**Background**

Works fire brigades at recycling yards, tunnels and refineries need to fight large fires without sending people close. An integrator of fire-service equipment wants a radio-controlled, tracked firefighting water cannon robot, with a fan that carries water mist. It will adapt each one to its customer's site and fire engines.

**Goals**

- Mist: 1,500 L/min, carried 50 m in still air. Solid jet: 2,000 L/min. Either or both, chosen by radio.
- Discharge axis raised to 2.7 m above ground; aim from 15° down to 45° up.
- Travel at 8 km/h with 200 mm of ground clearance.
- Clear wreckage from its path with a push of 25 kN.
- Work four hours at full output without refuelling or recharging.
- On a stop command or loss of radio, all motion stops and the water is off within 8 s.

**Constraints**

- Ready for transport: at most 3.7 m long, 1.9 m wide, 2.5 m high and 4.0 t.
- Water arrives at up to 14 bar through two hoses with Storz B (75 mm) couplings. Some sites use other couplings, so these must change without welding. Waterways are rated for 16 bar.
- Electrical supply 12 V; controls on CAN, so that the integrator can add its own units.
- Radiant heat, flying embers, gritty water, rubble.
- Guards to ISO 13857.
- 30 robots a year, at a works cost of no more than €140,000 each.
- The maker builds welded and machined municipal vehicles. It cannot lay glass-fibre laminate, and has no budget for hard moulds or press tools.

The designer's answer:

**What the water and the height ask for**

I start with the recoil. At 10 bar water leaves at √(2 × 10⁶ / 1000) = 45 m/s. I size for 1,500 L/min of mist and 2,000 L/min of jet, so both together push back with 58 kg/s × 45 = 2.6 kN. The fan's air, which I estimate at 13 m³/s, leaves the 720 mm outlet at about 32 m/s and adds 13 × 1.2 × 32 = 0.5 kN. The structure must hold about 3.1 kN, some 3 m up.

A fixed mast fails at once. With the axis at 2.7 m and a shell of 515 mm radius, the robot would stand 3.2 m high against 2.5 m allowed. So the fan rides on a boom, 1,595 mm between pins and pivoted 1,305 mm above ground, that swings from 14.5° below level to 33.5° above.

I consider a turntable for sideways aim. It would have to sit on top of the 1,480 mm engine hood, and the arms, which otherwise pass beside the hood, would have to be lifted clear of it before each turn. It would also need a swivel for water and oil. The tracks can turn the whole machine, so they aim the fan, and the cost target agrees.

On a plain boom the fan would tip by 48° as the boom moves. The tilt cylinders would then have to cover 118° instead of 70°. Two links above the arms make a parallelogram and keep the head upright.

**Power for four hours**

The fan takes about 25 kW. Four hours are 100 kWh, or about 830 kg of cells at 150 Wh/kg and 80% use. Less the 265 kg engine and its fuel, that brings a 3,500 kg robot to its limit before it has driven a metre. I choose a 49 kW diesel. At full power it burns about 14 L/h, and the tank holds about 70 L.

Tracks, fan and cylinders all run on oil from one pump stack. The fan motor is 28 cm³: 100 N·m asks 2π × 100 / (28 × 10⁻⁶) = 224 bar before losses, under a relief of 280. The blades need an estimated 95 N·m, so that margin is thin: the torque must be measured on the bench, and the pitch reduced if it is higher.

**Holding the fan up**

Head, fan and the water in them weigh an estimated 625 kg, the arms with links and cylinders 335 kg. With the boom level that makes 625 × 9.81 × 1.595 + 335 × 9.81 × 0.8 = 12.4 kN·m. Two 70 mm cylinders at 180 bar give 69 kN each, on a lever of at least 0.32 m: 44 kN·m. Counterbalance valves hold the load if a hose bursts. Two 45 mm tilt cylinders pull with 10.8 kN·m at their shortest lever, against a design load of 3.

The arms are boxes of 10 mm S355 sides, 90 mm apart, tied by a 139.7 mm cross tube. The towers are pairs of 15 mm plates round a folded web. Their plates are laser-cut and welded: at 30 a year no steel casting would repay its pattern. Sixteen of the eighteen pivot pins are 40 mm in 42CrMo4, in two lengths, with one pattern of keeper plate.

**A fast rotor on a machine that skids round**

When the tracks spin the robot at 3.8 rad/s, the impeller at 2,400 rpm resists like a gyroscope, with an estimated 920 N·m. I don't put that on the motor's shaft. A separate spindle runs in two 6210 bearings 74 mm apart, which see 920 / 0.074 = 12.4 kN each against 23 kN static capacity. The motor only turns it through a key.

Eight cast A356 blades bolt into cone seats in a turned hub. At 240 blades a year a pattern pays, and one damaged blade doesn't scrap the rotor. Dowels set the pitch, and eight trim screws balance the rotor.

**Tracks and wreckage**

The sprocket has 15 teeth at 86 mm, so 1.29 m a turn; at 116 rpm that is 9.0 km/h. Its pitch radius is 205 mm. Two drives of 2,200 N·m push with 21 kN continuously, and at their 3,300 N·m peak with 32 kN. A blade on two arms takes the 25 kN. One 90 mm cylinder steadies it: it lifts with 86 kN on 0.12 m, 10.3 kN·m, against an estimated 7.3 kN·m from that push.

The front idler recoils 48 mm against a 40 kN preload. In reverse one drive's peak pulls with 16 kN in each of the two belt runs at that idler, or 32 kN, so it stays put. Ductile iron idler wheels are the other casting, at 180 a year.

**Water, oil and cable across three pivots**

The couplings screw onto G2½ nipples, so a site's own pattern goes on with a wrench. Water passes a strainer, a steel riser and one DN75 hose to the fan. The hose is 2,890 mm between its tails and slides in a long beaded eye as the boom moves. I estimate that the worst pose needs 2,780 mm, to be tried before hoses are ordered.

A four-position plug valve under the barrel feeds 30 mist nozzles, the jet, or both. Shut lies between jet and mist, so closing one never opens the other. Its actuator runs from a capacitor store and closes when the supply fails. At 25°/s the longest close takes 6.5 s; faster would hammer the hoses.

Five oil hoses follow the right arm and the cable follows the left. Inside the barrel each motor hose bows between two 45° elbows.

**A shell without laminate**

The duct's white cover is a double-curved shape that I would normally lay in glass fibre. The shop can't, and a hard mould is outside the budget. I use two formed halves of 5 mm flame-retardant polycarbonate, screwed to straps along the seam. Slots leave 4.5 mm each way for heat. The cone, intake and pod nose are spun in aluminium over simple mandrels, and hood and panels are flat or bent sheet.

**Putting it together and keeping it running**

Hull, track frames, boom, head and barrel are welded first, then reamed or bored in line. Wheels go into the track frames and the frames onto the hull. Engine, pumps and tanks are lowered in, and most of the hull's hoses and cables are laid before the cooler goes in from the rear; blade, boom and head are pinned on. The fan is built and balanced on a bench, hoisted between the cheeks, and held by two trunnions pushed in from outside and shimmed. The boom's hoses and cables and the hull's covers come last.

Every pin and wheel is greased from outside. Six bolts release the strainer. A steel channel stowed on the hull bolts over a lift cylinder's rod for work under the raised boom.

**Check against the brief**

- Mist and jet flow: each alone to be tested, both together missed. Mist needs an estimated 12.5 bar at the couplings, 1 of it lost before the valve. With both open, 3,500 L/min runs at 16 m/s in the 68 mm riser, so nozzle pressure will drop: that 1 bar becomes (3,500 / 1,500)² = 5.4, and mist needs 12.5 − 1 + 5.4 = 16.9 bar against 14. All nozzles must pass their flow at about 7 bar instead of 10, which may cost throw; the 1 bar must be measured before they are bored.
- Throw of 50 m: to be tested.
- Discharge height: met, 3.0 m with the boom fully up and the fan level.
- Aim: met, 20° down to 50° up.
- Speed: met, 9.0 km/h. Clearance: met, 238 mm under the belly screws.
- Push of 25 kN: to be tested. The drives' peak gives 32 kN but their continuous rating only 21, so their maker must say how long they may give 25, or larger drives are needed; and the ground must give a grip of 0.73.
- Four hours: met for fuel, 70 / 14 = 5 h; cooling at full output is to be tested.
- Stop: met for the water by calculation, 6.5 s with both outlets open, if the receiver's time-out and the relays take under 1.5; valves centre and the track brakes close. To be tested for the impeller, which has no brake but the oil in its closed loop.
- Transport size: met, about 3,360 × 1,650 × 2,240 mm.
- Mass: met at 3,500 kg by design; to be weighed.
- Couplings and 12 V: met. CAN: met for the units fitted so far, missed for the integrator's own, as no socket is spare: they and the inclinometers still due on hull and boom need splitters in the bus, with a socket left free.
- 16 bar: to be proof-tested. A 4 mm wall in the nozzle ring would bend at 1.6 × 56² / 12 ÷ 2.67 = 157 MPa, against about 210 MPa yield. The proof test, at 1.5 times 16 bar, would make that 235, so the wall is 5 mm: 1.6 × 55² / 12 ÷ 4.17 = 97 MPa, 145 in the test. The collector's 12 mm walls span 148 mm between centres: away from their bores that makes 1.6 × 148² / 12 ÷ 24 = 122 MPa, 183 in the test.
- ISO 13857: to be gauged at the intake, where the spinner is about 200 mm behind the guard: gaps of 20 mm are the widest allowed at that distance and would leave nothing for welding scatter, so the wire is wound out to the rim at a pitch of 23 mm, for 18 mm gaps; to be assessed at the outlet, where the impeller lies over 1.3 m deep behind wide openings, and at the hood's openings.
- Heat and embers: to be tested. Polycarbonate softens near 145 °C, so the buyer must say what radiant heat to expect; that answer isn't in yet. If the shell would soften, it must become sheet metal.
- Grit and rubble: the strainer's 3 mm slots are finer than the nozzles' 4.2 mm swirl ways; wear, and rubble under belts and belly, are to be tested.
- Cost: not costed; parts and hours must be priced against the €140,000. Aiming by the tracks, laser-cut weldments, common pins and bought drives serve it.

Some weak spots stay open. The blade dowel holes start on a 45° cone face and need a drill jig or a milled flat. The controller board still needs a vibration test. Tipping, with the boom up and the jet on, must be tried on a slope. Short of the slope where it would tip, inclinometers on hull and boom must shut the jet, let the boom only sink and stop the tracks until it is down. That need is missed so far: the slope at which they act, their seats and splitters, and a branch from the boom's cable have to be worked out.

The model that follows still lacks three changes: the nozzles, the inclinometers on hull and boom, and the free CAN socket. Each of them holds up its release.

design.py (build123d, millimetres) builds the pieces and their assembly, and ends with product, the parts list, where each made piece names the folder of its shop programs. Part 1 of 6:

FILE: design.py
"""TAF20 tracked firefighting turbine. +x is the rear, -y the left side."""
import functools
import math
from collections import defaultdict

from build123d import *


UP, DOWN, AHEAD, ASTERN, LEFT, RIGHT = (0, 0, 1), (0, 0, -1), (-1, 0, 0), (1, 0, 0), (0, -1, 0), (0, 1, 0)

# Pivots: every pin, bush and keeper of the machine
PIN_D, SMALL_PIN_D, RUN_FIT, PRESS_FIT, SEAT_FIT = 40, 30, 0.08, 0.08, 0.09
PIN_NECK, PIN_HEAD, LEAD_IN, GREASE_WAY = 22, 12, 1, 6.8
BUSH_D, BUSH_L, BUSH_FLANGE_D, BUSH_FLANGE_T = 50, 40, 62, 4
BUSH_OVER, WHEEL_BUSH_OVER = 0.06, 0.13  # on the bore, for what pressing takes from it
BOSS_D, LONG_BOSS, SHORT_BOSS = 80, 180, 82
LONG_GRIP, SHORT_GRIP, SMALL_GRIP = 220, 116, 66
KEEPER_T, KEEPER_REACH, PIN_SLOT = 6, 50, 6.6
WELD_GAP, VENT_D = 0.2, 5
STOCK_GAP, PIP_R = 1.5, 8  # all round raw tube and rolled sheet, but for one pip that it rests on
FLANGE_LAND = (160, 20)  # the thin barrel rests on a land in place of a pip
CLEAR = {3: 3.2, 5: 5.5, 6: 6.6, 8: 9, 10: 11, 12: 13.5, 16: 17.5}
PITCH = {3: 0.5, 5: 0.8, 6: 1, 8: 1.25, 10: 1.5, 12: 1.75, 16: 2}
GLAND_THREAD, GLAND_PITCH = 20, 1.5

# Hull, as (x, z) and (x, z, corner radius)
HULL_Y, HULL_T = 420, 12
HULL_IN = HULL_Y - HULL_T
BELLY_Z, FLOOR_Z, FLOOR_T, DECK_Z, HOOD_Z, TAIL_X = 240, 260, 12, 770, 1480, 1380
HOOD_FOOT, HOOD_BROW, HOOD_BACK, HOOD_KNEE = (225, DECK_Z), (360, HOOD_Z), (1230, HOOD_Z), (TAIL_X, 1150)
HULL_SIDE = [(-1000, BELLY_Z, 48), (-1000, 335, 45), (-915, 420, 30), (-875, 692, 20), (-795, DECK_Z, 20),
             HOOD_FOOT, HOOD_BROW, (*HOOD_BACK, 14), HOOD_KNEE, (TAIL_X, 400, 20), (1150, BELLY_Z, 40)]
HULL_WINDOW = [(335, 885, 30), (765, 885, 30), (765, 1425, 30), (437, 1425, 30)]
NOSE_T, NOSE_Z, DECK_X = 10, 763, -700
NOSE_WINDOW = [(-45, -25, 22), (45, -25, 22), (45, 25, 22), (-45, 25, 22)]  # for the blade's hoses
NOSE = [(-905, FLOOR_Z), (-905, 420, 34), (-866, 688, 34), (-790, NOSE_Z, 34), (DECK_X, NOSE_Z)]
NOSE_RIB_Z, NOSE_RIB_W = 400, 80
FLOOR = [(NOSE[0][0], FLOOR_Z), (1145, FLOOR_Z, 40), (1365, 413)]
RAIL_W, RAIL_T, RAIL_HOLES = 50, 12, (-370, 0, 370)
DECK_T, DECK_RISE, DECK_SKIRT_Z, COVER_T = 4, 4, 735, 3
DECK_SEAT, SILL_W = DECK_Z + DECK_RISE, 30
DECK_SCREWS = [(x, 746) for x in (-660, -365, 5)]
FRONT_RAILS, FRONT_HIGH = (60, 480, 680), 940
TOP_RAILS, SLOPE_RAIL, DOOR_RAILS = (400, 1195), 310, (445, 1110)
SIDE_PANEL = [(275, 850, 8), (808, 850, 8), (808, 1468, 8), (392, 1468, 8)]
PANEL_SCREWS = [(305, 867), (700, 867), (787, 1160), (787, 1447), (412, 1447), (358, 1160)]
SIDE_VENT, SIDE_VENT_ROWS, VENT_PITCH, VENT_W = (605, 970), (150, 230, 265, 275, 265, 230, 150), 24, 12
VENT_SCREEN, VENT_SCREWS, SCREEN_PITCH, SCREEN_SLOT = (312, 164, 1.5), [(s * 146, 0) for s in (-1, 1)], 12, 9
LEDGE_Z, LEDGE_X, LEDGE_W, LEDGE_T = 835, (240, 810), 20, 10
BUFFER_AT, BUFFER_H = (-738, 350), 60
LASHING_AT, LASHING_PITCH = (-530, 696), 80

# Towers and boom linkage
TOWER_T, TOWER_Y = 15, 625
FORK_Y = HULL_Y + TOWER_T
ARM_Y = (FORK_Y + TOWER_Y) / 2
TOWER_BACK = [(1126, 1664, 60), (1160, 1492, 60), (1180, 1076, 60), (1158, 944, 40)]
TOWER_OUTER = [(810, 706, 15), (718, 852, 20), (784, 1029, 60), (891, 1654, 30), (951, 1690, 20), (975, 1850, 40), (1075, 1825, 45), *TOWER_BACK]
TOWER_INNER = [(815, 709, 8), (815, 1180, 60), (891, 1654, 30), (951, 1690, 20), *TOWER_BACK]
TOWER_WEB, WEB_T = [(1150, 1490), (1170, 1077, 28), (1149, 950, 28), (825, 728)], 8
LIFTING_EYE = (1020, 1780)
HOSE_WINDOW, CABLE_HOLE = [(1020, 1010, 25), (1145, 1010, 25), (1145, 1215, 25), (1020, 1215, 25)], (1085, 1080)
BOOM_PIVOT, BOOM_L, BOOM_ANGLE = (1000, 1305), 1595, 32.5
LINK_STEP, LINK_T, LINK_W, LINK_EYE = (50, 290), 25, 84, 116
LIFT_FOOT, LIFT_LUG = (875, 970), (-817, -142)
LIFT_HOSE_HOLE, LIFT_HOSE_HOLE_D = (1010, 935), 90
ARM_T, ARM_GAP, ARM_STRIP_T, DOUBLER_T = 10, 90, 8, 6
ARM_SIDE = [(85, 85, 80), (85, -100, 80), (-810, -208, 150), (-1090, -92, 200), (-BOOM_L - 75, -74, 70), (-BOOM_L - 75, 85, 70)]
DOUBLER = [(-170, 77, 10), (-170, -122, 10), (-809, -200, 142), (-1075, -89, 10), (-1075, 77, 10)]
TYPE_PLATE, TYPE_PLATE_AT = (80, 35, 1), (-540, -130)
ARM_STRIPS, ARM_STRIP_L = (73, -62), 1600
CROSS_TUBE_AT, CROSS_TUBE_D, CROSS_TUBE_T = (-885, -45), 139.7, 8
LOCK_L, LOCK_W, LOCK_H, LOCK_T, LOCK_AXIS, LOCK_SADDLE = 337, 60, 70, 5, 33, 7
LOCK_BOLTS, LOCK_BOLT_Z, LOCK_AT = (60, 200), 58, (1290, 640)

# Head, from the boom's tip pin
TRUNNION = (90, 812)
CHEEK = [(-260, -95, 15), (62, -95, 60), (105, 66, 100), (141, 376, 100), (189, 545, 100), (228, 849, 80), (160, 975, 80), (98, 1035, 45),
         (29, 961, 80), (-57, 824, 80), (-83, 465, 60), (-166, 357, 30), (-198, 110, 20), (-260, 85, 15)]
INNER_CHEEK = [(-268, -103, 25), (62, -103, 60), (100, 66, 100), (108, 348, 55), (-166, 357, 15), (-198, 115, 20), (-268, 93, 20)]
CHEEK_EYES = [(96, 958), (48, 928)]
CHEEK_TAB = [(180, 598), (245, 598, 10), (245, 690, 10), (180, 690)]
BEAM_AT, BEAM_W, BEAM_T = (-170, -5), 160, 8
HEAD_WEB, CHEEK_RIB, RIB_W, RIB_T = [(-186, 76), (-152, 345)], [(-115, 75.6), (-44, 810)], 50, 12
TRUNNION_PCD, TRUNNION_FLANGE_D, TRUNNION_FLANGE_T = 135, 165, 15
TRUNNION_PILOT, SHIM_T, END_FLOAT, NIPPLE_WELL_D, NIPPLE_WELL = 70, 1, 0.5, 22, 45
BEAM_COVER_Y, BEAM_COVER_Z, BEAM_COVER_H, BEAM_COVER_T = (-85, 340), (-45, 30), 34, 2
BEAM_COVER_SCREWS = [(y, z) for y in (-60, 315) for z in (-62, 47)]
TILT_Y, TILT_FOOT, TILT_STUD, TILT_ANGLE, TILT_LUG_T = 515, (-345, -62), (-390, -125), 19, 12
LAMP_AT, LAMP_SHELF_Z, SHELF_T = (-375, TOWER_Y + TOWER_T / 2), 24, 6
JUNCTION_X, JUNCTION_PITCH = -445, 40

# Cylinders: bore, outside, rod, closed length, stroke, barrel length, pin, width of foot eye, rod eye and holding valve
# The lift cylinders' own ends stop the boom both ways. They close with the buffers pressed in by 5, so these only steady the head.
LIFT_RAM = dict(bore=70, d=82, rod=40, closed=630, stroke=292, barrel=540, pin=PIN_D, foot=188, eye=88, valve=64)
TILT_RAM = dict(bore=45, d=56, rod=25, closed=631, stroke=470, barrel=586, pin=SMALL_PIN_D, foot=40, eye=35, valve=40)
BLADE_RAM = dict(bore=90, d=105, rod=45, closed=424, stroke=80, barrel=340, pin=PIN_D, foot=64, eye=64, valve=40)
GLAND_L, PISTON_L, HOLDING_Z, HOLDING_L, HOLDING_H = 30, 22, 150, 70, 32
PORT_PITCH, FAN_PORT_PITCH, TEE_W = 36, 65, 50  # room for a spanner on G1/4 and on 20S fittings

# Blade, from its pivot
BLADE_PIVOT, BLADE_W, BLADE_T = (-950, 290), 1650, 8
MOULDBOARD = [(-619, -27), (-518, 114, 284), (-527, 255, 18), (-462, 255)]
EDGE_W, EDGE_T, EDGE_LAP, EDGE_BOLT_UP = 110, 12, 68, 30
EDGE_SECTION = [(-EDGE_W / 2, 0), (EDGE_W / 2, 0), (EDGE_W / 2, EDGE_T), (8 - EDGE_W / 2, EDGE_T), (-EDGE_W / 2, 6)]
EDGE_BOLTS = (-720, -480, -160, 160, 480, 720)
EDGE_HOLES = [(EDGE_W / 2 - EDGE_LAP + EDGE_BOLT_UP, y) for y in EDGE_BOLTS]
BLADE_TUBE_D, BLADE_TUBE_T, PUSH_TUBE_T, BLADE_TUBES = 88.9, 8, 12.5, [(-455, 70), (-270, -5)]
BLADE_ARM_Y, BLADE_ARM_T, BLADE_RIB_Y, BLADE_RIB_T = 362, 25, 800, 12
BLADE_RAM_TOP, BLADE_RAM_LUG, RAM_LUG_T = (-965, 720), (-150, 10), 25

# Tracks: rubber belt 300 x 86 x 48
TRACK_Y, BELT_W, BELT_T, TREAD_H, BELT_LINKS, GUIDE_H = 590, 300, 40, 25, 48, 35
SPROCKET_AT, SPROCKET_R, SPROCKET_T, TEETH, TOOTH_H = (500, 560), 185, 25, 15, 30
IDLER_R, IDLER_WINDOWS, ROLLER_R = 175, 218, 95
FRONT_IDLER, REAR_IDLER = ((x, BELT_T + TREAD_H + IDLER_R) for x in (-645, 690))
ROLLER_SINK = 1.5  # the loaded rollers press into the rubber
ROLLERS = [(x, BELT_T + TREAD_H + ROLLER_R - ROLLER_SINK) for x in (-378, -40, 346)]
HUB_L, WHEEL_GAP, HUB_D, HUB_SEAT, CAST_STOCK = 170, 94, 110, 90, 2.5
REAR_IDLER_GAP = WHEEL_GAP + 2 * CAST_STOCK  # between the hub faces, as the cast rims stand proud of them
FRAME_T, FRAME_GAP, FRAME_TOP = 15, 210, 425
TRACK_FRAME = [(-705, 190, 40), (-705, 290, 40), (-600, 298, 30), (-545, 400, 60), (-451, FRAME_TOP, 60), (276, FRAME_TOP, 30), (341, 342, 100),
               (449, 302, 100), (755, 298, 45), (762, 195, 50), (660, 132, 60), (440, 118, 60), (-440, 118, 50), (-500, 178, 50)]
FRAME_LID_X, FRAME_LID_T = (-440, 260), 10
PADS_X, PAD_Z, PAD_W, PAD_PITCH = (-190, 170), 345, 130, 70
PAD_T = TRACK_Y - FRAME_GAP / 2 - FRAME_T - HULL_Y
CROSS_MEMBER_T, SNIPE = 12, 15
RAMP_FOOT, RAMP_TOP, RAMP_CLAMP = (280, 90), (380, 135), 62  # where the cross member rises to the pads, as (y, height)
THRUST_ANGLE, THRUST_T, IDLER_TRAVEL = 12, 25, (-15, 48)  # the adjuster's axis runs through the front axle and clears the rollers
ADJUSTER_X, ADJUSTER_RAM_D, ADJUSTER_SPIGOT, YOKE_L, YOKE_H, YOKE_T = (210, 570), 45, 30, 330, 100, 12  # along that axis
ADJUSTER_L, ADJUSTER_BOLTS, ADJUSTER_THREAD = ADJUSTER_X[1] - ADJUSTER_X[0], [(s * 31, 0) for s in (-1, 1)], 12
# The slide stays free in a frame that is welded 2 over or under size.
SLIDE_X, SLIDE_W, SLIDE_T, SLIDE_PLAY, SLIDE_SLOT, YOKE_GAP = (115, 385), 20, 15, 1.5, 42, 179
AXLE_FLOAT, AXLE_SHIMS = 2.5, 3  # at each end of a sliding axle; under the washer of a fixed one
AXLE_FLATS, AXLE_STOP, AXLE_STOP_GAP = 50, (90, 12, 12), 2
AXLE_L, SLIDING_AXLE_L = (FRAME_GAP + 2 * FRAME_T + spare for spare in (AXLE_SHIMS, 2 * AXLE_FLOAT))
HATCH_AT, HATCH_PITCH, HOIST_AT = (-15, 352), 146, (-290, 396)
AXLE_HEAD_D, AXLE_HEAD_T, WASHER_T, AXLE_BOLT_HEX, AXLE_BOLT_HEAD, AXLE_BOLT_L = 63, 10, 3, 24, 12, 30
AXLE_WAY, AXLE_OUTLET = 8, 80  # grease comes out between the wheel's two bushes
DRIVE_PILOT, DRIVE_PCD, DRIVE_DRUM, SPROCKET_PCD = 200, 245, 225, 262

# Fan, from the trunnions; x runs along the duct toward the intake
BARREL_R, BARREL_T, BARREL_X = 457, 3, (-450, 575)
BARREL_OUT = BARREL_R + BARREL_T
FLANGE_R, FLANGE_T, FLANGE_PCD, REAR_FLANGE_X = 497, 12, 962, 428
CRADLE_T = 15
CRADLE_Y = BARREL_OUT + CRADLE_T
CRADLE = [(BARREL_X[0] + FLANGE_T, 140), (BARREL_X[0] + FLANGE_T, -168, 15), (-350, -172, 40), (-200, -85, 60), (REAR_FLANGE_X, -60), (REAR_FLANGE_X, 60), (120, 140, 60)]
SPUN_T, CONE_X, CONE_R, OUTLET_R, OUTLET_PCD = 3, -1144, 396, 360, 752
SHROUD_X, SHROUD_BEND, GUARD_PCD = (423, 580), 20, 936
SPUN_GAP = 1  # a side, under a spun rim
GUARD_WIRE, GUARD_PITCH, GUARD_R, GUARD_TURNS, GUARD_BARS, GUARD_T = 5, 23, 49, 18, 9, 8  # gaps of 18, where ISO 13857 allows 20
POD_R, POD_T, POD_X, MOTOR_X, MOTOR_PLATE_T = 150, 6, (-200, 160), 45, 15
VANES, VANE, VANE_T = 7, [(-150, -2), (90, -2, 200), (155, 22)], 4
POD_TURN = Rot(180 / VANES, 0, 0)  # the motor's hoses leave to the right of the lowest vane, so that their loops pass the water valve
MOTOR_PILOT, MOTOR_PCD, SHAFT_D, SHAFT_Z, KEY_W, KEY_TOP = 100, 125, 25, (10, 60), 8, 15.8  # ISO 3019-2 flange, DIN 6885 key
HUB_X, HUB_R, HUB_BORE_R, HUB_WEB, HUB_H, BLADE_Z, HUB_PILOT, HUB_PCD = 192, 145, 113, 30, 120, 65, 45, 80
HUB_PROFILE = [(HUB_PILOT / 2, LEAD_IN), (HUB_PILOT / 2 + LEAD_IN, 0), (HUB_R - 2, 0), (HUB_R, 2), (HUB_R, HUB_H),
               (HUB_BORE_R, HUB_H), (HUB_BORE_R, HUB_WEB), (HUB_PILOT / 2, HUB_WEB)]
BEARING_BORE, BEARING_D, BEARING_W, BEARING_FITS, ABUTMENTS = 50, 90, 20, (0.015, 0.02), (60, 82)  # 6210 to ISO 15, on m5 and in H7
SPACER_L, BEARING_FLOAT, LOCK_NUT_L, LOCK_NUT_PITCH = 54, 0.3, 14, 1.5
SPINDLE_L, SPINDLE_SEAT, SPINDLE_THREAD, SPINDLE_FLANGE, SPINDLE_SPIGOT, SPINDLE_BORE, KEYWAY_L = 134, 16, 13, (104, 14), 12, 33, 50
SPINDLE_SHOULDER = SPINDLE_SEAT + 2 * BEARING_W + SPACER_L
SPINDLE_WAIST = (SPINDLE_SEAT + BEARING_W + 3, SPINDLE_SHOULDER - BEARING_W - 3)
HOUSING_D, HOUSING_FLANGE, HOUSING_PCD, HOUSING_SPIGOT, BEARING_CAP_T, BEARING_CAP_PCD = 136, (192, 15), 168, 5, 6, 120
HOUSING_L = HUB_X - SPINDLE_L + SPINDLE_SHOULDER - MOTOR_X - MOTOR_PLATE_T
FAN_BLADES, ROOT_D, ROOT_SINK, ROOT_FILLET, SPINNER_PCD = 8, 54, 13, 3, 268
SADDLE_W, SADDLE_L, SADDLE_T = 30, 25, 8
DOWEL_D, DOWEL_L, DOWEL_OFFSET, DOWEL_R, ROOT_THREAD = 6, 20, 19, 127, 32
TRIM_PCD, TRIM_START, TRIM_DEPTH = 258, 11.25, 25
AEROFOIL = [(150, 150, 40, 22), (449, 105, 16, 10)]  # radius, chord, pitch angle, thickness
SHELL_T, SHELL_X, SHELL_FLAT = 5, (-1250, 420), 535
SHELL = [(-1275, 462), (-1120, 515, 30), (445, 506)]
SHELL_CHEEK = [(380, -1095, 330, 325), (SHELL_FLAT, -955, 150, 195)]  # y, from x, to x, half height
SHELL_EDGE = [(440, -58), (250, -88, 200), (52, -66, 15), (52, 52, 48), (-52, 52, 48), (-52, -48, 15), (-430, -64, 900), (-925, -168, 120), (-1062, -310, 120), (-1062, -600)]
SHELL_WASHER, SLEEVE_D, SHELL_PLAY = (8.4, 24, 2), 11, 0.35
FIXED_HOLE = (SLEEVE_D + 0.5,) * 2
POST_D, POST_L, CRADLE_POSTS, CONE_POST_X = 25, 55, [(-395, 105), (95, 105)], -1032
SEAM_POST_X, SEAM_POST_L, SLIDING_SLOT = 380, 41.1, (20, 14)  # 4.5 of play each way; 60 K move the farthest slot by 2.5
SEAM_SCREWS, COLLAR_SCREW, SEAM_Y = (-975, -685, CRADLE_POSTS[0][0], -35, 325), -1086, 22
STRAP_W, STRAP_T, STRAP_END, SEAM_SLEEVE = 70, 5, 18, 6.2
LAMP_POD_AT, LAMP_POD_L, LAMP_POD_H, POD_SCREWS, POD_LAMP_X = (-700, 22), 376, 66, (-20, 130), -145
FOIL_STEPS = [0, 0.05, 0.15, 0.36, 0.62, 0.88, 0.965, 1]
CONE_L = BARREL_X[0] - CONE_X - SPUN_T
CONE = [(OUTLET_R, 0), (CONE_R, 0, 7), (BARREL_R, CONE_L, 10), (FLANGE_R, CONE_L)]
CONE_ANGLE = math.degrees(math.atan2(BARREL_R - CONE_R, CONE_L))
CONE_POST_R, CONE_POST_L = CONE_R + (CONE_POST_X - CONE_X - SPUN_T) * (BARREL_R - CONE_R) / CONE_L + SPUN_T + 0.02, 100.6
SHROUD = [(BARREL_R, 0), (FLANGE_R + SPUN_GAP, 0, SHROUD_BEND), (FLANGE_R + SPUN_GAP, SHROUD_X[1] - SHROUD_X[0] - SPUN_T)]
POD_NOSE = [(5, 0), (70, 0, 70), (POD_R + SPUN_GAP, 50, 40), (POD_R + SPUN_GAP, 105)]
SPINNER = [(5, 0), (70, 0, 70), (118, 70, 8), (HUB_R, 70)]
SENSOR_AT, SPLITTER_AT = (-385, 20), (-190, 70)

# Water
RING_R, RING_W, RING_H, RING_T, RING_PLATE_T = 435, 60, 40, 5, 8
NOZZLES, NOZZLE_R, NOZZLE_CANT, NOZZLE_THREAD, NOZZLE_L, NOZZLE_SOCKET_L = 30, 443, 20, 18, 44, 32
NOZZLE_HEX, NOZZLE_FLATS, NOZZLE_PITCH, NOZZLE_STEM, SOCKET_D, SOCKET_L = 24, (14, 30), 1.5, 19, 24, 20
RING_X = CONE_X - RING_PLATE_T - RING_H / 2
FEED_ANGLE, FEED_BORE, PORT_D, SPRAY_BORE, ORIFICE = -156, 40, 12, 11, 6.5
# The mist's 1500 L/min run at 8 m/s through valve and pipe and at 10 into the ring. They lose 1.5 bar there, so 12.5 at the couplings give 10 at the nozzles.
FEED_BLOCK, FEED_R, FEED_PORTS, FEED_DEPTHS = (80, 110, 50), 448, (-24, 24), (32, 28)
FEED_SLANT, FEED_PIPE_L = 6, 250
STANDPIPE_D, STANDPIPE_SEAT, STUD_L = 15, 16, 12  # 15L to ISO 8434-1
SWIRL_D, SWIRL_T, SWIRL_SEAT, SWIRL_WAY, SWIRL_R, SWIRL_ANGLE = 13, 5, -12, 4.2, 3.3, 30
RING_TAPS = {"Drain cock": -84, "Pressure gauge": -132}
VALVE_X, VALVE_R, VALVE_ANGLE, VALVE_W, VALVE_STUB = -340, 560, -26, 140, 90
PLUG_D, PLUG_PORT, VALVE_BOLTS, VALVE_BRACKET_T = 110, 64, [(x, 30) for x in (-30, 30)], 10
JET_ONLY, SHUT, MIST_ONLY, MIST_AND_JET = -180, -90, 0, 90  # the plug's four places
MIST_PORT, PIPE_COUPLING_L, COUPLING_BOLTS = (-VALVE_STUB, -120, 0), 64, [(50, z) for z in (-15, 15)]
MAIN_PIPE, JET_PIPE, MIST_PIPE = (76.1, 4, 115), (60, 4, 120), (70, 3, 105)  # outside, wall, bend radius
JET_END_X, JET_THREAD_L, JET_SEAT, JET_L = -1195, 25, 30, 105
JET_PIPE_THREAD_L = JET_SEAT + 4
STAY_T, JET_STAY = 8, [(-562, 40, 60), (-445, 420, 10), (-350, 420, 10), (-462, 40, 60)]  # one half, as (x, y)
STAY_LUG_X, STAY_LUG_Y, STAY_BOLTS = (-442, -332), (370, 456), [(x, 395) for x in (-425, -375)]
INLET_STAY, INLET_STAY_BOLTS = [(56, -15, 10), (180, -15, 10), (180, -65, 30), (110, -185, 60), (110, -255, 8), (56, -277, 8)], [(x, -40) for x in (80, 155)]
INLET_Y = -CRADLE_Y - STAY_T - MAIN_PIPE[0] / 2
COLLECTOR_X, COLLECTOR_W, COLLECTOR_Z, COLLECTOR_T, BRACKET_T = (1400, 1500), 160, (392, 660), 12, 12
FOOT, FOOT_T, FOOT_BOLTS, GASKET_T, GASKET_SQUEEZED = (152, 176), 10, [(x, y) for x in (-63, 63) for y in (-48, 0, 48)], 2, 1.6
STRAINER, GRID_T, GRID_WINDOW, GRID_PITCH, GRID_ROWS, STRAINER_RAIL, STRAINER_PLAY = (135, 281), 20, (108, 24), 38, 7, 10, 0.5
DRAIN_THREAD, DRAIN_BORE, DRAIN_D, DRAIN_L, FLUSH_X, FLUSH_BORE = 42, 34, 54, 20, 22.5, 28  # ISO 9974 port M42 x 2
WATER_Y = -HULL_Y - BRACKET_T - COLLECTOR_W / 2
INLETS_Z, INLET_THREAD, INLET_PITCH, NIPPLE_L = (443, 597), 75.2, 2.309, 48  # G2 1/2
RISER_X, RISER_Z, HOSE_BORE, HOSE_D = 1252, (480, 835), 76, 87
TAIL_L, TAIL_NECK, TAIL_COLLAR, TAIL_GROOVES, TAIL_GROOVE_W = 105, (22, 32), (86, 38), (38, 54, 70, 86), 10  # locking collar and ribs to EN 14420-2
CLAMP_BOLTS, CLAMP_EAR = [(60, z) for z in (42, 80)], 13
RISER_GUSSET = [(RISER_X + MAIN_PIPE[0] / 2, 610), (COLLECTOR_X[0], 610), (COLLECTOR_X[0], 690), (1325, 820, 10), (RISER_X + MAIN_PIPE[0] / 2, 820)]
MANIFOLD_BOLTS = [(1050, 670), *[(x, z) for x in (1230, 1350) for z in (520, 620)]]
MANIFOLD_BRACKET = [(1200, 490, 15), (1400, 400, 15), (1485, 400, 8), (1485, 648, 8), (1285, 648, 15), (1285, 830, 15), (1150, 815, 30), (990, 675, 20),
                    (1055, 575, 15), (1100, 575, 10), (1100, 705, 15), (1200, 705, 15)]
MANIFOLD_RIB = [(1208, 0), (COLLECTOR_X[0], 0), (COLLECTOR_X[0], 68), (1300, 36, 40), (1208, 22, 8)]  # x, and the height off the bracket
MANIFOLD_RIBS_Z = (545, 595)
SHIELD_POSTS, SHIELD_STAY_AT, SHIELD_STAY_L = [(1450, 450), (1450, 590)], (1040, 540), BRACKET_T + COLLECTOR_W + POST_L
HOSE_STAY_AT, HOSE_EYE, HOSE_SLIDE, HOSE_STAY_W, HOSE_STAY_T = (1425, 1660), 112, 165, 150, 10
HOSE_EYE_X = HOSE_STAY_AT[0] - HOSE_SLIDE / 2  # the eye is a long slot
HOSE_GUARD = [(975, 1640, 12), (1095, 1640, 15), (1105, 1570, 15), (1235, 1570, 25), (1245, 1750, 100), (1220, 1895, 30), (1155, 1895, 30), (1125, 1700, 30), (975, 1700, 12)]
HOSE_GUARD_BOLTS = [(x, 1670) for x in (1000, 1085)]

# Under the covers
TANK_X, TANK_L, TANK_Y, TANK_H, TANK_T, FILLER_Y, FILLER_D = -530, 510, (40, 393), 440, 3, 295, 60
TANK = [(-TANK_L / 2, TANK_H), (-TANK_L / 2, 0, 9), (TANK_L / 2, 0, 9), (TANK_L / 2, TANK_H)]
TANK_PORTS, DIP_TUBE, NECK_L, COCK_L = [(0, 80), (0, 150)], (22, 2, 44), 92, 35
TANK_OUTLET, TANK_FOOT, TANK_FOOT_Y = (TANK_L / 2, sum(TANK_Y) / 2, 45), (50, 60, 15), 145
DIP_ROUTE = [(0, 0, 30 - TANK_H), (0, 0, 49), (150, 0, 49)]
WALL_BOLTS, WALL_BOLT_Z = [(x, z) for x in (-40, 40) for z in (-22, 22)], 590
VALVE_BLOCK_AT, VALVE_SECTIONS, VALVE_BLOCK_FOOT = (-170, 590), {"blade": -55, "tilt": -5, "lift": 45}, (-65, 610)
FILTER_AT, FILTER_PITCH = (-220, 635), 40
UNIT_BOLTS = [(FILTER_AT[0] + s * FILTER_PITCH / 2, FILTER_AT[1]) for s in (-1, 1)]  # for filter and valve block, above the belt
ENGINE_AT, MOUNT_H = (500, 520), 50
ENGINE_FEET = [(x, y) for x in (160, 580) for y in (-185, 185)]
PUMP_STAY_X, PUMP_STAY_T, PUMP_LUG_Z, PUMP_LUG_PITCH = -430, 8, (-82, -70), 210  # with this fifth mount each carries 66 to 75 kg
PUMP_STAY_W, PUMP_STAY_BEND, PUMP_STAY_H = 60, 22, ENGINE_AT[1] + PUMP_LUG_Z[0] - FLOOR_Z - MOUNT_H - PUMP_STAY_T
ENGINE_TOP, SAE_B_PILOT, SAE_B_PITCH = 520, 101.6, 146
TURBO_SHIELD_Y, TURBO_SHIELD_BOLTS, HEAT_SHEET_T = 285, [(x, z) for x in (250, 500) for z in (235, 380)], 1.5
SILENCER_SHIELD_BOLTS = [(275, 24), (475, 24)]
BELLY_PLATES_X, BELLY_OPENING, BELLY_PLATE, BELLY_SCREWS = (-115, 870), (200, 520), (270, 580, 5), [(x, y) for x in (-118, 118) for y in (-200, 200)]
CANISTER_AT = (375, 100)
CANISTER_BOLTS = [(CANISTER_AT[0] + x, s * (CANISTER_AT[1] + 55)) for x in (-100, 100) for s in (-1, 1)]
CLEANER_L, CLEANER_Z, CLEANER_INLET_X, TURBO_INLET, AIR_BORE, AIR_SPIGOT = 380, 135, 140, (310, 205, 320), 50, 35
EXHAUST_D, EXHAUST_X, EXHAUST_H, TAIL_SOCKET, TAIL_BOLT = 50, 185, 490, 30, (36, -17)
EXHAUST_AT = (ENGINE_AT[0] + CANISTER_AT[0] + EXHAUST_X, CANISTER_AT[1])
EXHAUST_PLAY = 20  # all round in the roof, for the engine to rock on its mounts
ROOF_SLOTS = [(x, y) for x in range(470, 1000, 20) for y in (-160, -20, 120, 260) if y > 0 or not 640 < x < 830]  # none over the air cleaner's inlet
COOLER_AT, COOLER_EAR_Z = (1300, 490), 560
COOLER_OUTLET, COOLER_OUTLET_Z, COOLER_SEAL = (600, 470), 295, (20, 16)
BATTERY_AT, BATTERY, BATTERY_SHELF_T, MAT_T, MAT_SQUEEZED = (550, -315, 885), (278, 175, 190), 10, 12, 8
BOX_AT, BOX, BOX_T = (960, 1320), (260, 160, 85), 4
BOX_SCREWS, LID_SCREWS = [(x, y) for x in (-142, 142) for y in (-55, 55)], [(x, y) for x in (-121, 121) for y in (-71, 71)]
BOARD, BOARD_AT, BOARD_Z, PLUG_ROW = (200, 90, 1.6), (0, 22), 12, 8
BOARD_SCREWS = [(x, y) for x in (-95, 0, 95) for y in (-40, 40)]
GLANDS_X, GLAND_Z = (-85, -51, -17, 17, 51, 85), 66
STOP_AT, AERIAL_AT, ISOLATOR_AT, RADIO_AT = (130, -300), (790, -330), (1335, 760), (900, 720)
JUMP_AT, JUMP_D, JUMP_PCD, JUMP_STUDS = (1335, 940), 50, 72, [(s * 13, 0, -HULL_T - 30) for s in (1, -1)]
PANEL_HOLE = 22.5  # IEC 60947
CABLE_D, LEAD_D, CLAMP_H, COLLAR_H = 9, 6, 16, 8
# Each unit's sockets: plug, foot, and the way the plug comes out
SOCKETS = {"Radio": [("Deutsch 8", (-43, 45, 25), RIGHT), ("SMA", (43, 45, 25), RIGHT)],
           "Stop button": [("M12 4", (0, 0, -45), DOWN)],
           "Aerial": [("SMA", (0, 0, -13), DOWN)],
           "Engine": [("Deutsch 6", (409, -135, 240), LEFT)],
           "Pump stack": [("M12 5", (-310, -55, 105), LEFT)],
           "Valve block": [("Deutsch 4", (67, -125, 50), ASTERN), ("M12 5", (67, -85, 50), ASTERN)],
           "Junction box": [("Deutsch 6", (0, 38, -92), RIGHT), ("Deutsch 6", (0, 38, -22), RIGHT), ("M12 4", (32, 15, -25), ASTERN), ("M12 4", (0, 38, -55), RIGHT)],
           "Splitter": [("Deutsch 6", (25, 13, 18), ASTERN), ("M12 4", (25, -17, 18), ASTERN), ("M12 4", (-25, -18, 18), AHEAD),
                        *[("M12 5", (-25, y, 18), AHEAD) for y in (0, 18)]],
           "Water valve": [("M12 5", (-160, 60, 0), RIGHT)],
           "Pod lamp": [("M12 4", (-22, 0, 0), DOWN)]}
ENGINE_STUDS = {"starter": (360, -225, 60), "earth": (150, -145, 280), "return": (590, -145, 90), "socket": (585, -128, 380), "strap": (500, -145, -20)}
EARTH_AT, EARTH_BOSS, FUSE_STUD, FUSE_BAR_T = (850, 500), 15, (42, 0, 18), 3
BATTERY_POSTS, ISOLATOR_STUDS = [(s * 105, 55, BATTERY[2] + 12) for s in (-1, 1)], [(0, s * 16, 30) for s in (-1, 1)]
BOOM_HOSES, HOSE_PITCH, HOSE_H, HOSE_SHELF_L = (25, 25, 14, 14, 14), 30, 20, 190
# Each clamp's hoses, their pitch and their height
HOSE_CLAMPS = {"Hose block": (BOOM_HOSES, HOSE_PITCH, HOSE_H), "Lift hose clamp": ((12, 12), 20, 16), "Cooler hose clamp": ((22, 22), 32, 20), "Fuel hose clamp": ((13, 13), 22, 55)}


# Features that many pieces share

def outline(points, mode=Mode.ADD):
    """A closed outline; a third number rounds that corner."""
    with BuildSketch() as sketch:
        Polygon(*[p[:2] for p in points], align=None)
        for x, y, *radius in points:
            if radius:
                fillet(sketch.vertices().sort_by_distance((x, y, 0))[0], radius[0])
    add(sketch.sketch, mode=mode)


def beside(line, gap):
    """The line that runs gap to the left of another, its radii following."""
    ways = [(Vector(*b[:2]) - Vector(*a[:2])).normalized() for a, b in zip(line, line[1:])]
    out = []
    for (x, y, *radius), a, b in zip(line, [ways[0], *ways], [*ways, ways[-1]]):
        step = (a + b) * (gap / (1 + a.dot(b)))
        out.append((x - step.Y, y + step.X, *(r - gap * math.copysign(1, a.cross(b).Z) for r in radius)))
    return out


def folded(line, thickness):
    """The section of a bent sheet that lies to the left of the line."""
    outline(line + beside(line, thickness)[::-1])


def holes(d, centres):
    with Locations(*centres):
        Circle(d / 2, mode=Mode.SUBTRACT)


def slots(length, width, centres):
    with Locations(*centres):
        SlotOverall(length, width, mode=Mode.SUBTRACT)


def pip(centre, below):
    """Sets the height of a tube in its wide hole; the weld covers it."""
    with Locations(plus(centre, (0, -below - PIP_R))):
        Circle(PIP_R)


def hollow_section(width, height, wall):
    RectangleRounded(width, height, 2 * wall)
    RectangleRounded(width - 2 * wall, height - 2 * wall, wall, mode=Mode.SUBTRACT)


def block(x, y, z, radius=0, mode=Mode.ADD):
    """A box between the limits x, y and z, with rounded edges if a radius is given."""
    with BuildPart() as box:
        with Locations((sum(x) / 2, sum(y) / 2, sum(z) / 2)):
            Box(*(abs(b - a) for a, b in (x, y, z)))
        if radius:
            fillet(box.edges(), radius)
    add(box.part, mode=mode)


def rod(d, start, end, mode=Mode.ADD):
    way = Vector(end) - Vector(start)
    with Locations(Plane(start, z_dir=way)):
        Cylinder(d / 2, way.length, align=(Align.CENTER, Align.CENTER, Align.MIN), mode=mode)


def bore(d, start, end):
    rod(d, start, end, Mode.SUBTRACT)


def blind_thread(d, mouth, along, depth):
    """The thread at its major diameter, and the rest of the tap drill's hole."""
    r, floor = round(d - PITCH[d] + 0.01, 1) / 2, depth + 1.5 * PITCH[d] + 1
    hole = turned([(0, -1), (d / 2, -1), (d / 2, depth), (r, depth), (r, floor), (0, floor + 0.6 * r)])
    with Locations(Plane(mouth, z_dir=along)):
        add(hole, mode=Mode.SUBTRACT)


def blind_hole(d, mouth, along, depth):
    hole = turned([(0, -1), (d / 2, -1), (d / 2, depth + 1), (0, depth + 1 + 0.3 * d)])
    with Locations(Plane(mouth, z_dir=along)):
        add(hole, mode=Mode.SUBTRACT)


def sockets(unit):
    for plug, foot, out in SOCKETS[unit]:
        d, mouth = {"SMA": 10, "M12 4": 16, "M12 5": 16, "Deutsch 8": 34}.get(plug, 26), Vector(foot) + Vector(out) * COLLAR_H
        rod(d, foot, mouth)
        bore(d - 4, mouth, mouth - Vector(out))


def polar(radius, angle):
    return radius * math.cos(math.radians(angle)), radius * math.sin(math.radians(angle))


def plus(a, b):
    return a[0] + b[0], a[1] + b[1]


def bolt_circle(pcd, count, centre=(0, 0), start=None):
    start = 180 / count if start is None else start
    return [plus(centre, polar(pcd / 2, start + 360 * k / count)) for k in range(count)]


def heading(a, b):
    return math.degrees(math.atan2(b[1] - a[1], b[0] - a[0]))


def pin_seat(centre, keeper_angle, d=PIN_D):
    """A reamed pin hole, and the hole for its keeper's bolt."""
    holes(d, [centre])
    holes(10, [plus(centre, polar(KEEPER_REACH, keeper_angle))])


def turned(profile):
    """A round piece from its half section, as (radius, z)."""
    with BuildPart() as p:
        with BuildSketch(Plane.XZ):
            outline(profile)
        revolve(axis=Axis.Z)
    return p.part


def ring(inside, outside, length):
    return turned([(inside / 2, 0), (outside / 2, 0), (outside / 2, length), (inside / 2, length)])


def tube(d, wall, length):
    """Welded shut at both ends, so it has a vent."""
    with BuildPart() as p:
        with BuildSketch():
            Circle(d / 2)
            Circle(d / 2 - wall, mode=Mode.SUBTRACT)
        extrude(amount=length / 2, both=True)
        bore(VENT_D, (0, 0, 0), (d, 0, 0))
    return p.part


def strip(length, width, thickness, d=0, centres=()):
    with BuildPart() as p:
        with BuildSketch():
            Rectangle(length, width)
            if centres:
                holes(d, centres)
        extrude(amount=thickness)
    return p.part


def bent_pipe(size, route):
    d, wall, radius = size
    with BuildPart() as p:
        with BuildLine() as path:
            FilletPolyline(*route, radius=radius)
        with BuildSketch(Plane(route[0], z_dir=Vector(route[1]) - Vector(route[0]))):
            Circle(d / 2)
            Circle(d / 2 - wall, mode=Mode.SUBTRACT)
        sweep(path=path.wire())
    return p.part


# Frames of the links, and places that follow from them

BOOM = Pos(BOOM_PIVOT[0], 0, BOOM_PIVOT[1]) * Rot(0, BOOM_ANGLE, 0)
BOOM_TIP = plus(BOOM_PIVOT, polar(BOOM_L, 180 - BOOM_ANGLE))
LINK_PIVOT = plus(BOOM_PIVOT, LINK_STEP)
LINK = Pos(LINK_STEP[0], 0, LINK_STEP[1]) * BOOM
HEAD = Pos(BOOM_TIP[0], 0, BOOM_TIP[1])
FAN = HEAD * Pos(TRUNNION[0], 0, TRUNNION[1]) * Rot(0, TILT_ANGLE, 0)
BLADE = Pos(BLADE_PIVOT[0], 0, BLADE_PIVOT[1])
THRUST = Pos(FRONT_IDLER[0], 0, FRONT_IDLER[1]) * Rot(0, -THRUST_ANGLE, 0)
VALVE = Rot(VALVE_ANGLE, 0, 0) * Pos(VALVE_X, 0, -VALVE_R)
FEED = Plane.YZ.offset(CONE_X - RING_PLATE_T).location * Rot(0, 0, FEED_ANGLE) * Pos(FEED_R, 0, 0)
FEED_PIPE = FEED * Pos(0, 0, FEED_BLOCK[2]) * Rot(0, FEED_SLANT, 0)
EDGE = Pos(MOULDBOARD[0][0], 0, MOULDBOARD[0][1]) * Rot(0, -heading(*MOULDBOARD[:2]), 0)
NOSE_WAY = Pos(NOSE[1][0], 0, NOSE[1][1]) * Rot(0, -heading(*NOSE[1:3]), 0) * Pos(132, 0, 0)
HOOD_FRONT = Pos(HOOD_FOOT[0], 0, HOOD_FOOT[1]) * Rot(0, -heading(HOOD_FOOT, HOOD_BROW), 0)
HOOD_SLOPE = Pos(HOOD_BACK[0], 0, HOOD_BACK[1]) * Rot(0, -heading(HOOD_BACK, HOOD_KNEE), 0)


def spot(frame, x, y, z):
    return tuple((frame * Pos(x, y, z)).position)


def way(frame, x, y, z):
    return tuple(Vector(spot(frame, x, y, z)) - frame.position)


INLET_ROUTE = [(130, INLET_Y, -225), (-5, INLET_Y, -280), spot(VALVE, 215, 0, 0), spot(VALVE, VALVE_STUB, 0, 0)]
JET_ROUTE = [spot(VALVE, 0, 0, VALVE_STUB), (VALVE_X, 0, 0), (JET_END_X, 0, 0)]
MIST_ROUTE = [*[spot(VALVE, x, *MIST_PORT[1:]) for x in (-VALVE_STUB - 2, -225)], *[spot(FEED_PIPE, 0, 0, z) for z in (445, FEED_PIPE_L + 2)]]
SWIRL_WAYS = [Rot(0, 0, 120 * k) * Pos(SWIRL_R, 0, SWIRL_T / 2) * Rot(SWIRL_ANGLE, 0, 0) for k in range(3)]
RISER_ROUTE = [(COLLECTOR_X[0] - RISER_X, 0, 0), (0, 0, 0), (0, 0, RISER_Z[1] - RISER_Z[0])]
TANK_FEET = [(TANK_X + (TANK_L + TANK_FOOT[0]) / 2, s * TANK_FOOT_Y) for s in (-1, 1)]
IDLER_HOLES = bolt_circle(2 * IDLER_R - 20, 6)  # they hold the casting on the mill
TRUNNION_SHOULDER = TRUNNION_FLANGE_T + SHIM_T + TOWER_T + TOWER_Y - BARREL_OUT - 1 - SHORT_BOSS - BUSH_FLANGE_T - END_FLOAT
TRUNNION_OUTLET = TRUNNION_SHOULDER + BUSH_L / 2
FAN_HOSES_X, UNION_D, UNION_L, UNION_ELBOW = (-80, -145, -210), 36, 96, (0, 32, 48)  # room for a 36 spanner and its nuts
CONE_THREAD, CONE_THREAD_L, MOTOR_PORT_R, NUT_WAY, HOSE_BOW = 30, 14, 54, 54, 62  # 20S to ISO 8434-1; the hoses cross the pod's wall so far aft of their ports
ELBOW_KNEE, ELBOW_LEG = Pos(0, 0, 20) * Rot(0, 45, 0), 30


# Hull

def hull_side_sketch():
    outline(HULL_SIDE)
    outline(HULL_WINDOW, Mode.SUBTRACT)
    holes(8, PANEL_SCREWS + DECK_SCREWS)
    holes(12, [plus(LASHING_AT, (s * LASHING_PITCH / 2, 0)) for s in (-1, 1)])
    holes(DRIVE_PILOT + WELD_GAP, [SPROCKET_AT])
    holes(CLEAR[16], bolt_circle(DRIVE_PCD, 8, SPROCKET_AT) + [plus((x, PAD_Z), c) for x in PADS_X for c in pad_holes()])
    holes(CLEAR[10], [plus((TANK_X, WALL_BOLT_Z), c) for c in WALL_BOLTS] + UNIT_BOLTS)
    holes(LIFT_HOSE_HOLE_D, [LIFT_HOSE_HOLE])
    pin_seat(BLADE_PIVOT, 45)


def pad_holes():
    return [(a * PAD_PITCH / 2, b * PAD_PITCH / 2) for a in (-1, 1) for b in (-1, 1)]


def make_left_hull_side():
    with BuildPart() as p:
        with BuildSketch():
            hull_side_sketch()
            holes(CLEAR[12], MANIFOLD_BOLTS)
            holes(6, [plus(BOX_AT, c) for c in BOX_SCREWS] + [plus(RADIO_AT, (x, 0)) for x in (-85, 85)])
            holes(GLAND_THREAD, [CABLE_HOLE])
            holes(PANEL_HOLE, [ISOLATOR_AT])
            holes(JUMP_D + 1, [JUMP_AT])
            holes(6, bolt_circle(JUMP_PCD, 4, JUMP_AT))
            holes(10, [VALVE_BLOCK_FOOT])
        extrude(amount=HULL_T)
    return p.part


def make_right_hull_side():
    with BuildPart() as p:
        with BuildSketch():
            hull_side_sketch()
            outline(HOSE_WINDOW, Mode.SUBTRACT)
            holes(10, [plus(LOCK_AT, (0, z)) for z in LOCK_BOLTS])
        extrude(amount=HULL_T)
    return p.part

def make_floor():
    with BuildPart() as p:
        with BuildSketch(Plane.XZ):
            folded(FLOOR, -FLOOR_T)
        extrude(amount=HULL_IN, both=True)
        with BuildSketch(Plane.XY.offset(FLOOR_Z)):
            with Locations(*[plus((ENGINE_AT[0], 0), c) for c in [*ENGINE_FEET, (PUMP_STAY_X, 0)]]):
                Circle(12 / 2)
            with Locations(*TANK_FEET):
                Circle(10 / 2)
            with Locations((-400, 0), (1090, 0)):
                Circle(25 / 2)  # drains
            with Locations(*[(x, 0) for x in BELLY_PLATES_X]):
                RectangleRounded(*BELLY_OPENING, 40)  # under the tanks' cocks, and under the engine's sump and oil filter
                with Locations(*BELLY_SCREWS):
                    Circle(8 / 2)
        extrude(amount=-FLOOR_T, mode=Mode.SUBTRACT)
    return p.part


def make_cross_member():
    """Backs the rear track pads between their bolts, and carries the tracks' overhang from one side of the hull to the other.
    Its sniped corners clear the floor's seams and let water pass."""
    half = [(HULL_IN - SNIPE, 0), (HULL_IN, SNIPE), (HULL_IN, RAMP_TOP[1]), (*RAMP_TOP, 30), (*RAMP_FOOT, 100)]
    with BuildPart() as p:
        with BuildSketch():
            outline(half + [(-y, *rest) for y, *rest in half[::-1]])
        extrude(amount=CROSS_MEMBER_T / 2, both=True)
    return p.part


def make_belly_plate():
    with BuildPart() as p:
        with BuildSketch():
            RectangleRounded(*BELLY_PLATE[:2], 40)
            holes(CLEAR[8], BELLY_SCREWS)
        extrude(amount=BELLY_PLATE[2])
    return p.part


def nose_blank():
    with BuildPart() as p:
        with BuildSketch(Plane.XZ):
            folded(NOSE, -NOSE_T)
        extrude(amount=HULL_IN, both=True)
        with BuildSketch(Plane(NOSE_WAY)):
            outline(NOSE_WINDOW)
        extrude(amount=-NOSE_T, mode=Mode.SUBTRACT)
    return p.part


def make_nose_plate():
    with BuildPart() as p:
        add(nose_blank())
        for s in (-1, 1):
            bore(12, (BUFFER_AT[0], s * BUFFER_AT[1], NOSE_Z), (BUFFER_AT[0], s * BUFFER_AT[1], NOSE_Z - NOSE_T))
    return p.part


def make_nose_ear():
    with BuildPart() as p:
        with BuildSketch():
            low = plus(NOSE[1], polar(12, heading(*NOSE[1:3])))
            high = plus(NOSE[2], polar(85, heading(*NOSE[2:4])))
            outline([low, (*NOSE[2][:2], 25), high, (-900, 800, 30), (-1012, 775, 45), (-1012, 680, 45), (-918, 600, 60), (-930, low[1] + 4, 10)])
            pin_seat(BLADE_RAM_TOP, 10)
        extrude(amount=RAM_LUG_T)
    return p.part


def make_nose_rib():
    """Carries the thrust of the ears' feet across to the hull's sides."""
    return strip(NOSE_RIB_W, 2 * HULL_IN, RAIL_T)


def make_blade_lug():
    with BuildPart() as p:
        with BuildSketch():
            face = NOSE[0][0] - BLADE_PIVOT[0]
            outline([(face, -42), (face, 125), (-50, 40, 45), (-50, -50, 45)])
            holes(PIN_D, [(0, 0)])
        extrude(amount=HULL_T)
    return p.part


def make_cross_rail():
    return strip(RAIL_W, 2 * HULL_IN, RAIL_T, 8, [(0, y) for y in RAIL_HOLES])


def make_deck_rail():
    return strip(HOOD_FOOT[0] - DECK_X, RAIL_W, RAIL_T)


def make_ledge():
    return strip(LEDGE_X[1] - LEDGE_X[0], LEDGE_W, LEDGE_T)


def make_outer_tower():
    with BuildPart() as p:
        with BuildSketch():
            outline(TOWER_OUTER)
            for centre in (BOOM_PIVOT, LINK_PIVOT, LIFT_FOOT):
                pin_seat(centre, -90)
            holes(52, [LIFTING_EYE])
            holes(12, HOSE_GUARD_BOLTS)
        extrude(amount=TOWER_T)
    return p.part


def make_inner_tower():
    with BuildPart() as p:
        with BuildSketch():
            outline(TOWER_INNER)
            outline(HOSE_WINDOW, Mode.SUBTRACT)
            holes(LIFT_HOSE_HOLE_D, [LIFT_HOSE_HOLE])
            holes(PIN_D, [BOOM_PIVOT, LINK_PIVOT, LIFT_FOOT])
        extrude(amount=TOWER_T)
    return p.part


def make_tower_web():
    with BuildPart() as p:
        with BuildSketch(Plane.XZ):
            folded(TOWER_WEB, -WEB_T)
        extrude(amount=TOWER_Y - ARM_Y, both=True)
    return p.part


def make_hose_stay():
    """Stands on the tower web's back. The riser hose slides forward in its long eye as boom and fan draw on it."""
    with BuildPart() as p:
        top, lean = TOWER_WEB[0], heading(TOWER_WEB[1], TOWER_WEB[0])
        x, z = HOSE_STAY_AT
        knee = plus(top, polar((z - top[1]) / math.sin(math.radians(lean)), lean))
        with BuildSketch(Plane.XZ):
            folded([plus(top, polar(-70, lean)), (*knee, 33), (x + HOSE_STAY_W / 2, z)], -HOSE_STAY_T)
        extrude(amount=HOSE_STAY_W / 2, both=True)
        fillet(p.edges().filter_by(Axis.Z).group_by(Axis.X)[-1], 70)
        with BuildSketch(Plane.XY.offset(z)):
            with Locations((HOSE_EYE_X, 0)):
                SlotCenterToCenter(HOSE_SLIDE, HOSE_EYE)
        extrude(amount=-HOSE_STAY_T, mode=Mode.SUBTRACT)
    return p.part


def make_hose_guard():
    """Keeps the hose's bight from swinging out over the tower's side."""
    with BuildPart() as p:
        with BuildSketch():
            outline(HOSE_GUARD)
            holes(CLEAR[12], HOSE_GUARD_BOLTS)
        extrude(amount=WEB_T)
    return p.part


def make_deck():
    """Its edges fold down over the hull's sides."""
    with BuildPart() as p:
        with BuildSketch(Plane.YZ.offset(DECK_X + 3)):
            folded([(-HULL_Y, DECK_SKIRT_Z), (-HULL_Y, DECK_SEAT, DECK_RISE), (HULL_Y, DECK_SEAT, DECK_RISE), (HULL_Y, DECK_SKIRT_Z)], DECK_T)
        extrude(amount=HOOD_FOOT[0] - DECK_X - 8)
        for x, z in DECK_SCREWS:
            bore(CLEAR[8], (x, -HULL_Y - DECK_T, z), (x, HULL_Y + DECK_T, z))
        for s in (-1, 1):
            bore(FILLER_D + 8, (TANK_X, s * FILLER_Y, DECK_SEAT), (TANK_X, s * FILLER_Y, DECK_SEAT + DECK_T))
    return p.part


def make_deck_sill():
    """Keeps the water on the deck out of the gap under the hood."""
    return strip(SILL_W, 2 * HULL_IN, RAIL_T)


def make_hood_front():
    with BuildPart() as p:
        with BuildSketch():
            outline([(6, -HULL_Y, 4), (FRONT_HIGH, -HULL_Y, 40), (FRONT_HIGH, HULL_Y, 40), (6, HULL_Y, 4)])
            holes(CLEAR[8], [(x, y) for x in FRONT_RAILS for y in RAIL_HOLES])
            with Locations((290, 0)), GridLocations(VENT_PITCH, 135, 10, 5):
                SlotOverall(95, VENT_W, rotation=90, mode=Mode.SUBTRACT)
            outline([(732, 170), (812, 200, 40), (812, 310, 40), (732, 340)], Mode.SUBTRACT)
        extrude(amount=COVER_T)
    return p.part


def make_hood_top():
    with BuildPart() as p:
        with BuildSketch(Plane.XZ):
            folded([plus(HOOD_BROW, (3, 0)), (*HOOD_BACK, 10), HOOD_KNEE], COVER_T)
        extrude(amount=HULL_Y, both=True)
        for y in RAIL_HOLES:
            bore(CLEAR[8], spot(HOOD_SLOPE, SLOPE_RAIL, y, 0), spot(HOOD_SLOPE, SLOPE_RAIL, y, COVER_T))
        bore(PANEL_HOLE, spot(HOOD_SLOPE, *STOP_AT, 0), spot(HOOD_SLOPE, *STOP_AT, COVER_T))
        with BuildSketch(Plane.XY.offset(HOOD_Z)):
            with Locations(AERIAL_AT):
                Circle(PANEL_HOLE / 2)
            with Locations(*[(x, y) for x in TOP_RAILS for y in RAIL_HOLES]):
                Circle(CLEAR[8] / 2)
            with Locations(EXHAUST_AT):
                Circle(EXHAUST_D / 2 + EXHAUST_PLAY)
        extrude(amount=COVER_T, mode=Mode.SUBTRACT)
        # With the louvres in front and at the sides, 0.29 m2 let in the cooler's 1.45 m3/s at 36 Pa
        for face, louvre in ((Pos(0, 0, HOOD_Z), Locations(*ROOF_SLOTS)), (HOOD_SLOPE * Pos(150, 50), GridLocations(20, 140, 11, 4))):
            with BuildSketch(Plane(face)):
                with louvre:
                    SlotOverall(128, VENT_W, rotation=90)
            extrude(amount=COVER_T, mode=Mode.SUBTRACT)
    return p.part


def make_rear_door():
    with BuildPart() as p:
        with BuildSketch():
            outline([(-HULL_Y, 418, 10), (HULL_Y, 418, 10), (HULL_Y, HOOD_KNEE[1] - 4, 10), (-HULL_Y, HOOD_KNEE[1] - 4, 10)])
            holes(CLEAR[8], [(y, z) for z in DOOR_RAILS for y in RAIL_HOLES])
            with Locations((0, COOLER_AT[1] + COOLER_OUTLET_Z)), GridLocations(120, 18, 5, 26):  # 0.2 m2
                SlotOverall(112, 14, mode=Mode.SUBTRACT)
        extrude(amount=COVER_T)
    return p.part


def make_side_panel():
    with BuildPart() as p:
        with BuildSketch():
            outline(SIDE_PANEL)
            holes(CLEAR[8], PANEL_SCREWS + [plus(SIDE_VENT, c) for c in VENT_SCREWS])
            for row, length in enumerate(SIDE_VENT_ROWS, -3):
                slots(length, VENT_W, [plus(SIDE_VENT, (0, row * VENT_PITCH))])
            with Locations((475, 1340)):
                SlotOverall(100, 36, rotation=90, mode=Mode.SUBTRACT)
        extrude(amount=COVER_T)
    return p.part


def make_vent_screen():
    """Its bars cross the side panel's louvres, and keep embers from the battery."""
    length, height, thickness = VENT_SCREEN
    with BuildPart() as p:
        with BuildSketch():
            SlotOverall(length, height)
            holes(CLEAR[8], VENT_SCREWS)
            for k in range(-10, 11):
                with Locations((k * SCREEN_PITCH, 0)):
                    SlotOverall(height - 12 - 8 * max(abs(k) - 6, 0), SCREEN_SLOT, rotation=90, mode=Mode.SUBTRACT)
        extrude(amount=thickness)
    return p.part


def make_buffer():
    return turned([(0, -NOSE_T), (6, -NOSE_T), (6, 0), (35, 0), (33, BUFFER_H, 6), (0, BUFFER_H)])


def make_lashing_eye():
    with BuildPart() as p:
        with BuildSketch():
            RectangleRounded(LASHING_PITCH + 30, 76, 10)
            holes(CLEAR[12], [(s * LASHING_PITCH / 2, 0) for s in (-1, 1)])
        extrude(amount=8)
        with BuildSketch(Plane.YZ):
            outline([(-34, 6), (34, 6), (34, 52, 30), (-34, 52, 30)])
            holes(30, [(0, 25)])
        extrude(amount=9, both=True)
    return p.part


# Pivots

def pin_profile(d, grip, stock=0):
    r = (d - RUN_FIT) / 2
    return [(0, 0.5 - grip), (r - LEAD_IN, 0.5 - grip), (r + stock, 2.5 + 2 * stock - grip), (r + stock, PIN_HEAD - LEAD_IN - stock), (r - LEAD_IN, PIN_HEAD), (0, PIN_HEAD)]


def grease_outlet(grip):
    return -min(grip / 2, 62)


def pin(d, grip):
    """Two flats take the keeper's fork, which stops it from turning and from sliding."""
    with BuildPart() as p:
        add(turned(pin_profile(d, grip)))
        for s in (-1, 1):
            block((-d, d), (s * PIN_NECK / 2, s * d), (0, PIN_SLOT), 0.5, Mode.SUBTRACT)
        z, r = grease_outlet(grip), GREASE_WAY / 2
        add(turned([(0, z - 3.9), (r, z - 2.7), (r, 0), (4, 0), (4, PIN_HEAD), (0, PIN_HEAD)]), mode=Mode.SUBTRACT)  # grease way
        bore(3, (0, 0, z), (0, d, z))
    return p.part


def make_grease_nipple():
    with BuildPart() as p:
        add(turned([(0, -8), (4, -8), (4, 4), (2.4, 7), (3.25, 9), (2, 12), (0, 12)]))
        with BuildSketch():
            RegularPolygon(5.5, 6, major_radius=False)
        extrude(amount=4)
    return p.part


def make_long_pin():
    return pin(PIN_D, LONG_GRIP)


def make_short_pin():
    return pin(PIN_D, SHORT_GRIP)


def make_small_pin():
    return pin(SMALL_PIN_D, SMALL_GRIP)


def make_keeper():
    with BuildPart() as p:
        with BuildSketch():
            outline([(-16, -25, 4), (15, -25, 20), (KEEPER_REACH + 15, -13, 12), (KEEPER_REACH + 15, 13, 12), (15, 25, 20), (-16, 25, 4)])
            RectangleRounded(PIN_D + 2, PIN_NECK + 0.8, 3, mode=Mode.SUBTRACT)
            holes(CLEAR[10], [(KEEPER_REACH, 0)])
        extrude(amount=KEEPER_T)
    return p.part


def bush(over):
    r, out, flange = (PIN_D + over) / 2, (BUSH_D + PRESS_FIT) / 2, BUSH_FLANGE_D / 2
    return turned([(r, -BUSH_L), (out - 0.5, -BUSH_L), (out, 1.5 - BUSH_L), (out, 0), (flange, 0), (flange, BUSH_FLANGE_T),
                   (r + LEAD_IN, BUSH_FLANGE_T), (r, BUSH_FLANGE_T - LEAD_IN)])


def make_bush():
    """Pressing closes its bore to the pin's nominal size."""
    return bush(BUSH_OVER)


def make_wheel_bush():
    """Its own press and the wheel's over it close its bore by 0.11, which leaves 0.085 of play on the plated axle."""
    return bush(WHEEL_BUSH_OVER)


def bushed(half):
    """A round piece, alike at both ends and bored for two bushes; half is its outside from the middle to one end."""
    r, end = BUSH_D / 2, half[-1][1]
    half = [*half, (r + LEAD_IN, end), (r, end - LEAD_IN)]
    return turned(half + [(x, -z) for x, z in half[::-1]])


def boss(length):
    return bushed([(BOSS_D / 2, length / 2 - LEAD_IN), (BOSS_D / 2 - LEAD_IN, length / 2)])


def make_long_boss():
    return boss(LONG_BOSS)


def make_short_boss():
    return boss(SHORT_BOSS)


def make_cylinder_barrel(bore, d, rod, closed, stroke, barrel, pin, foot, eye, valve):
    """From the foot eye along z, with its load-holding valve."""
    with BuildPart() as p:
        neck, top = min(d, foot) / 2 - 1, barrel - GLAND_L
        floor = top - stroke - PISTON_L
        shoulder = min(floor - 8, 110)
        with BuildSketch(Plane.XZ):
            outline([(0, 0.7 * pin), (neck - 8, 0.7 * pin), (neck, shoulder - 3), (d / 2, shoulder), (d / 2, top), (d / 2 + 2, top), (d / 2 + 2, barrel),
                     (rod / 2 + 0.05, barrel), (rod / 2 + 0.05, top), (bore / 2, top), (bore / 2, floor), (0, floor)])
        revolve(axis=Axis.Z)
        with BuildSketch(Plane.XZ):
            Circle(0.95 * pin)
            Circle(pin / 2, mode=Mode.SUBTRACT)
        extrude(amount=foot / 2, both=True)
        block((bore / 2 + 1, d / 2 + HOLDING_H), (-valve / 2, valve / 2), (HOLDING_Z - HOLDING_L / 2, HOLDING_Z + HOLDING_L / 2), 3)
    return p.part
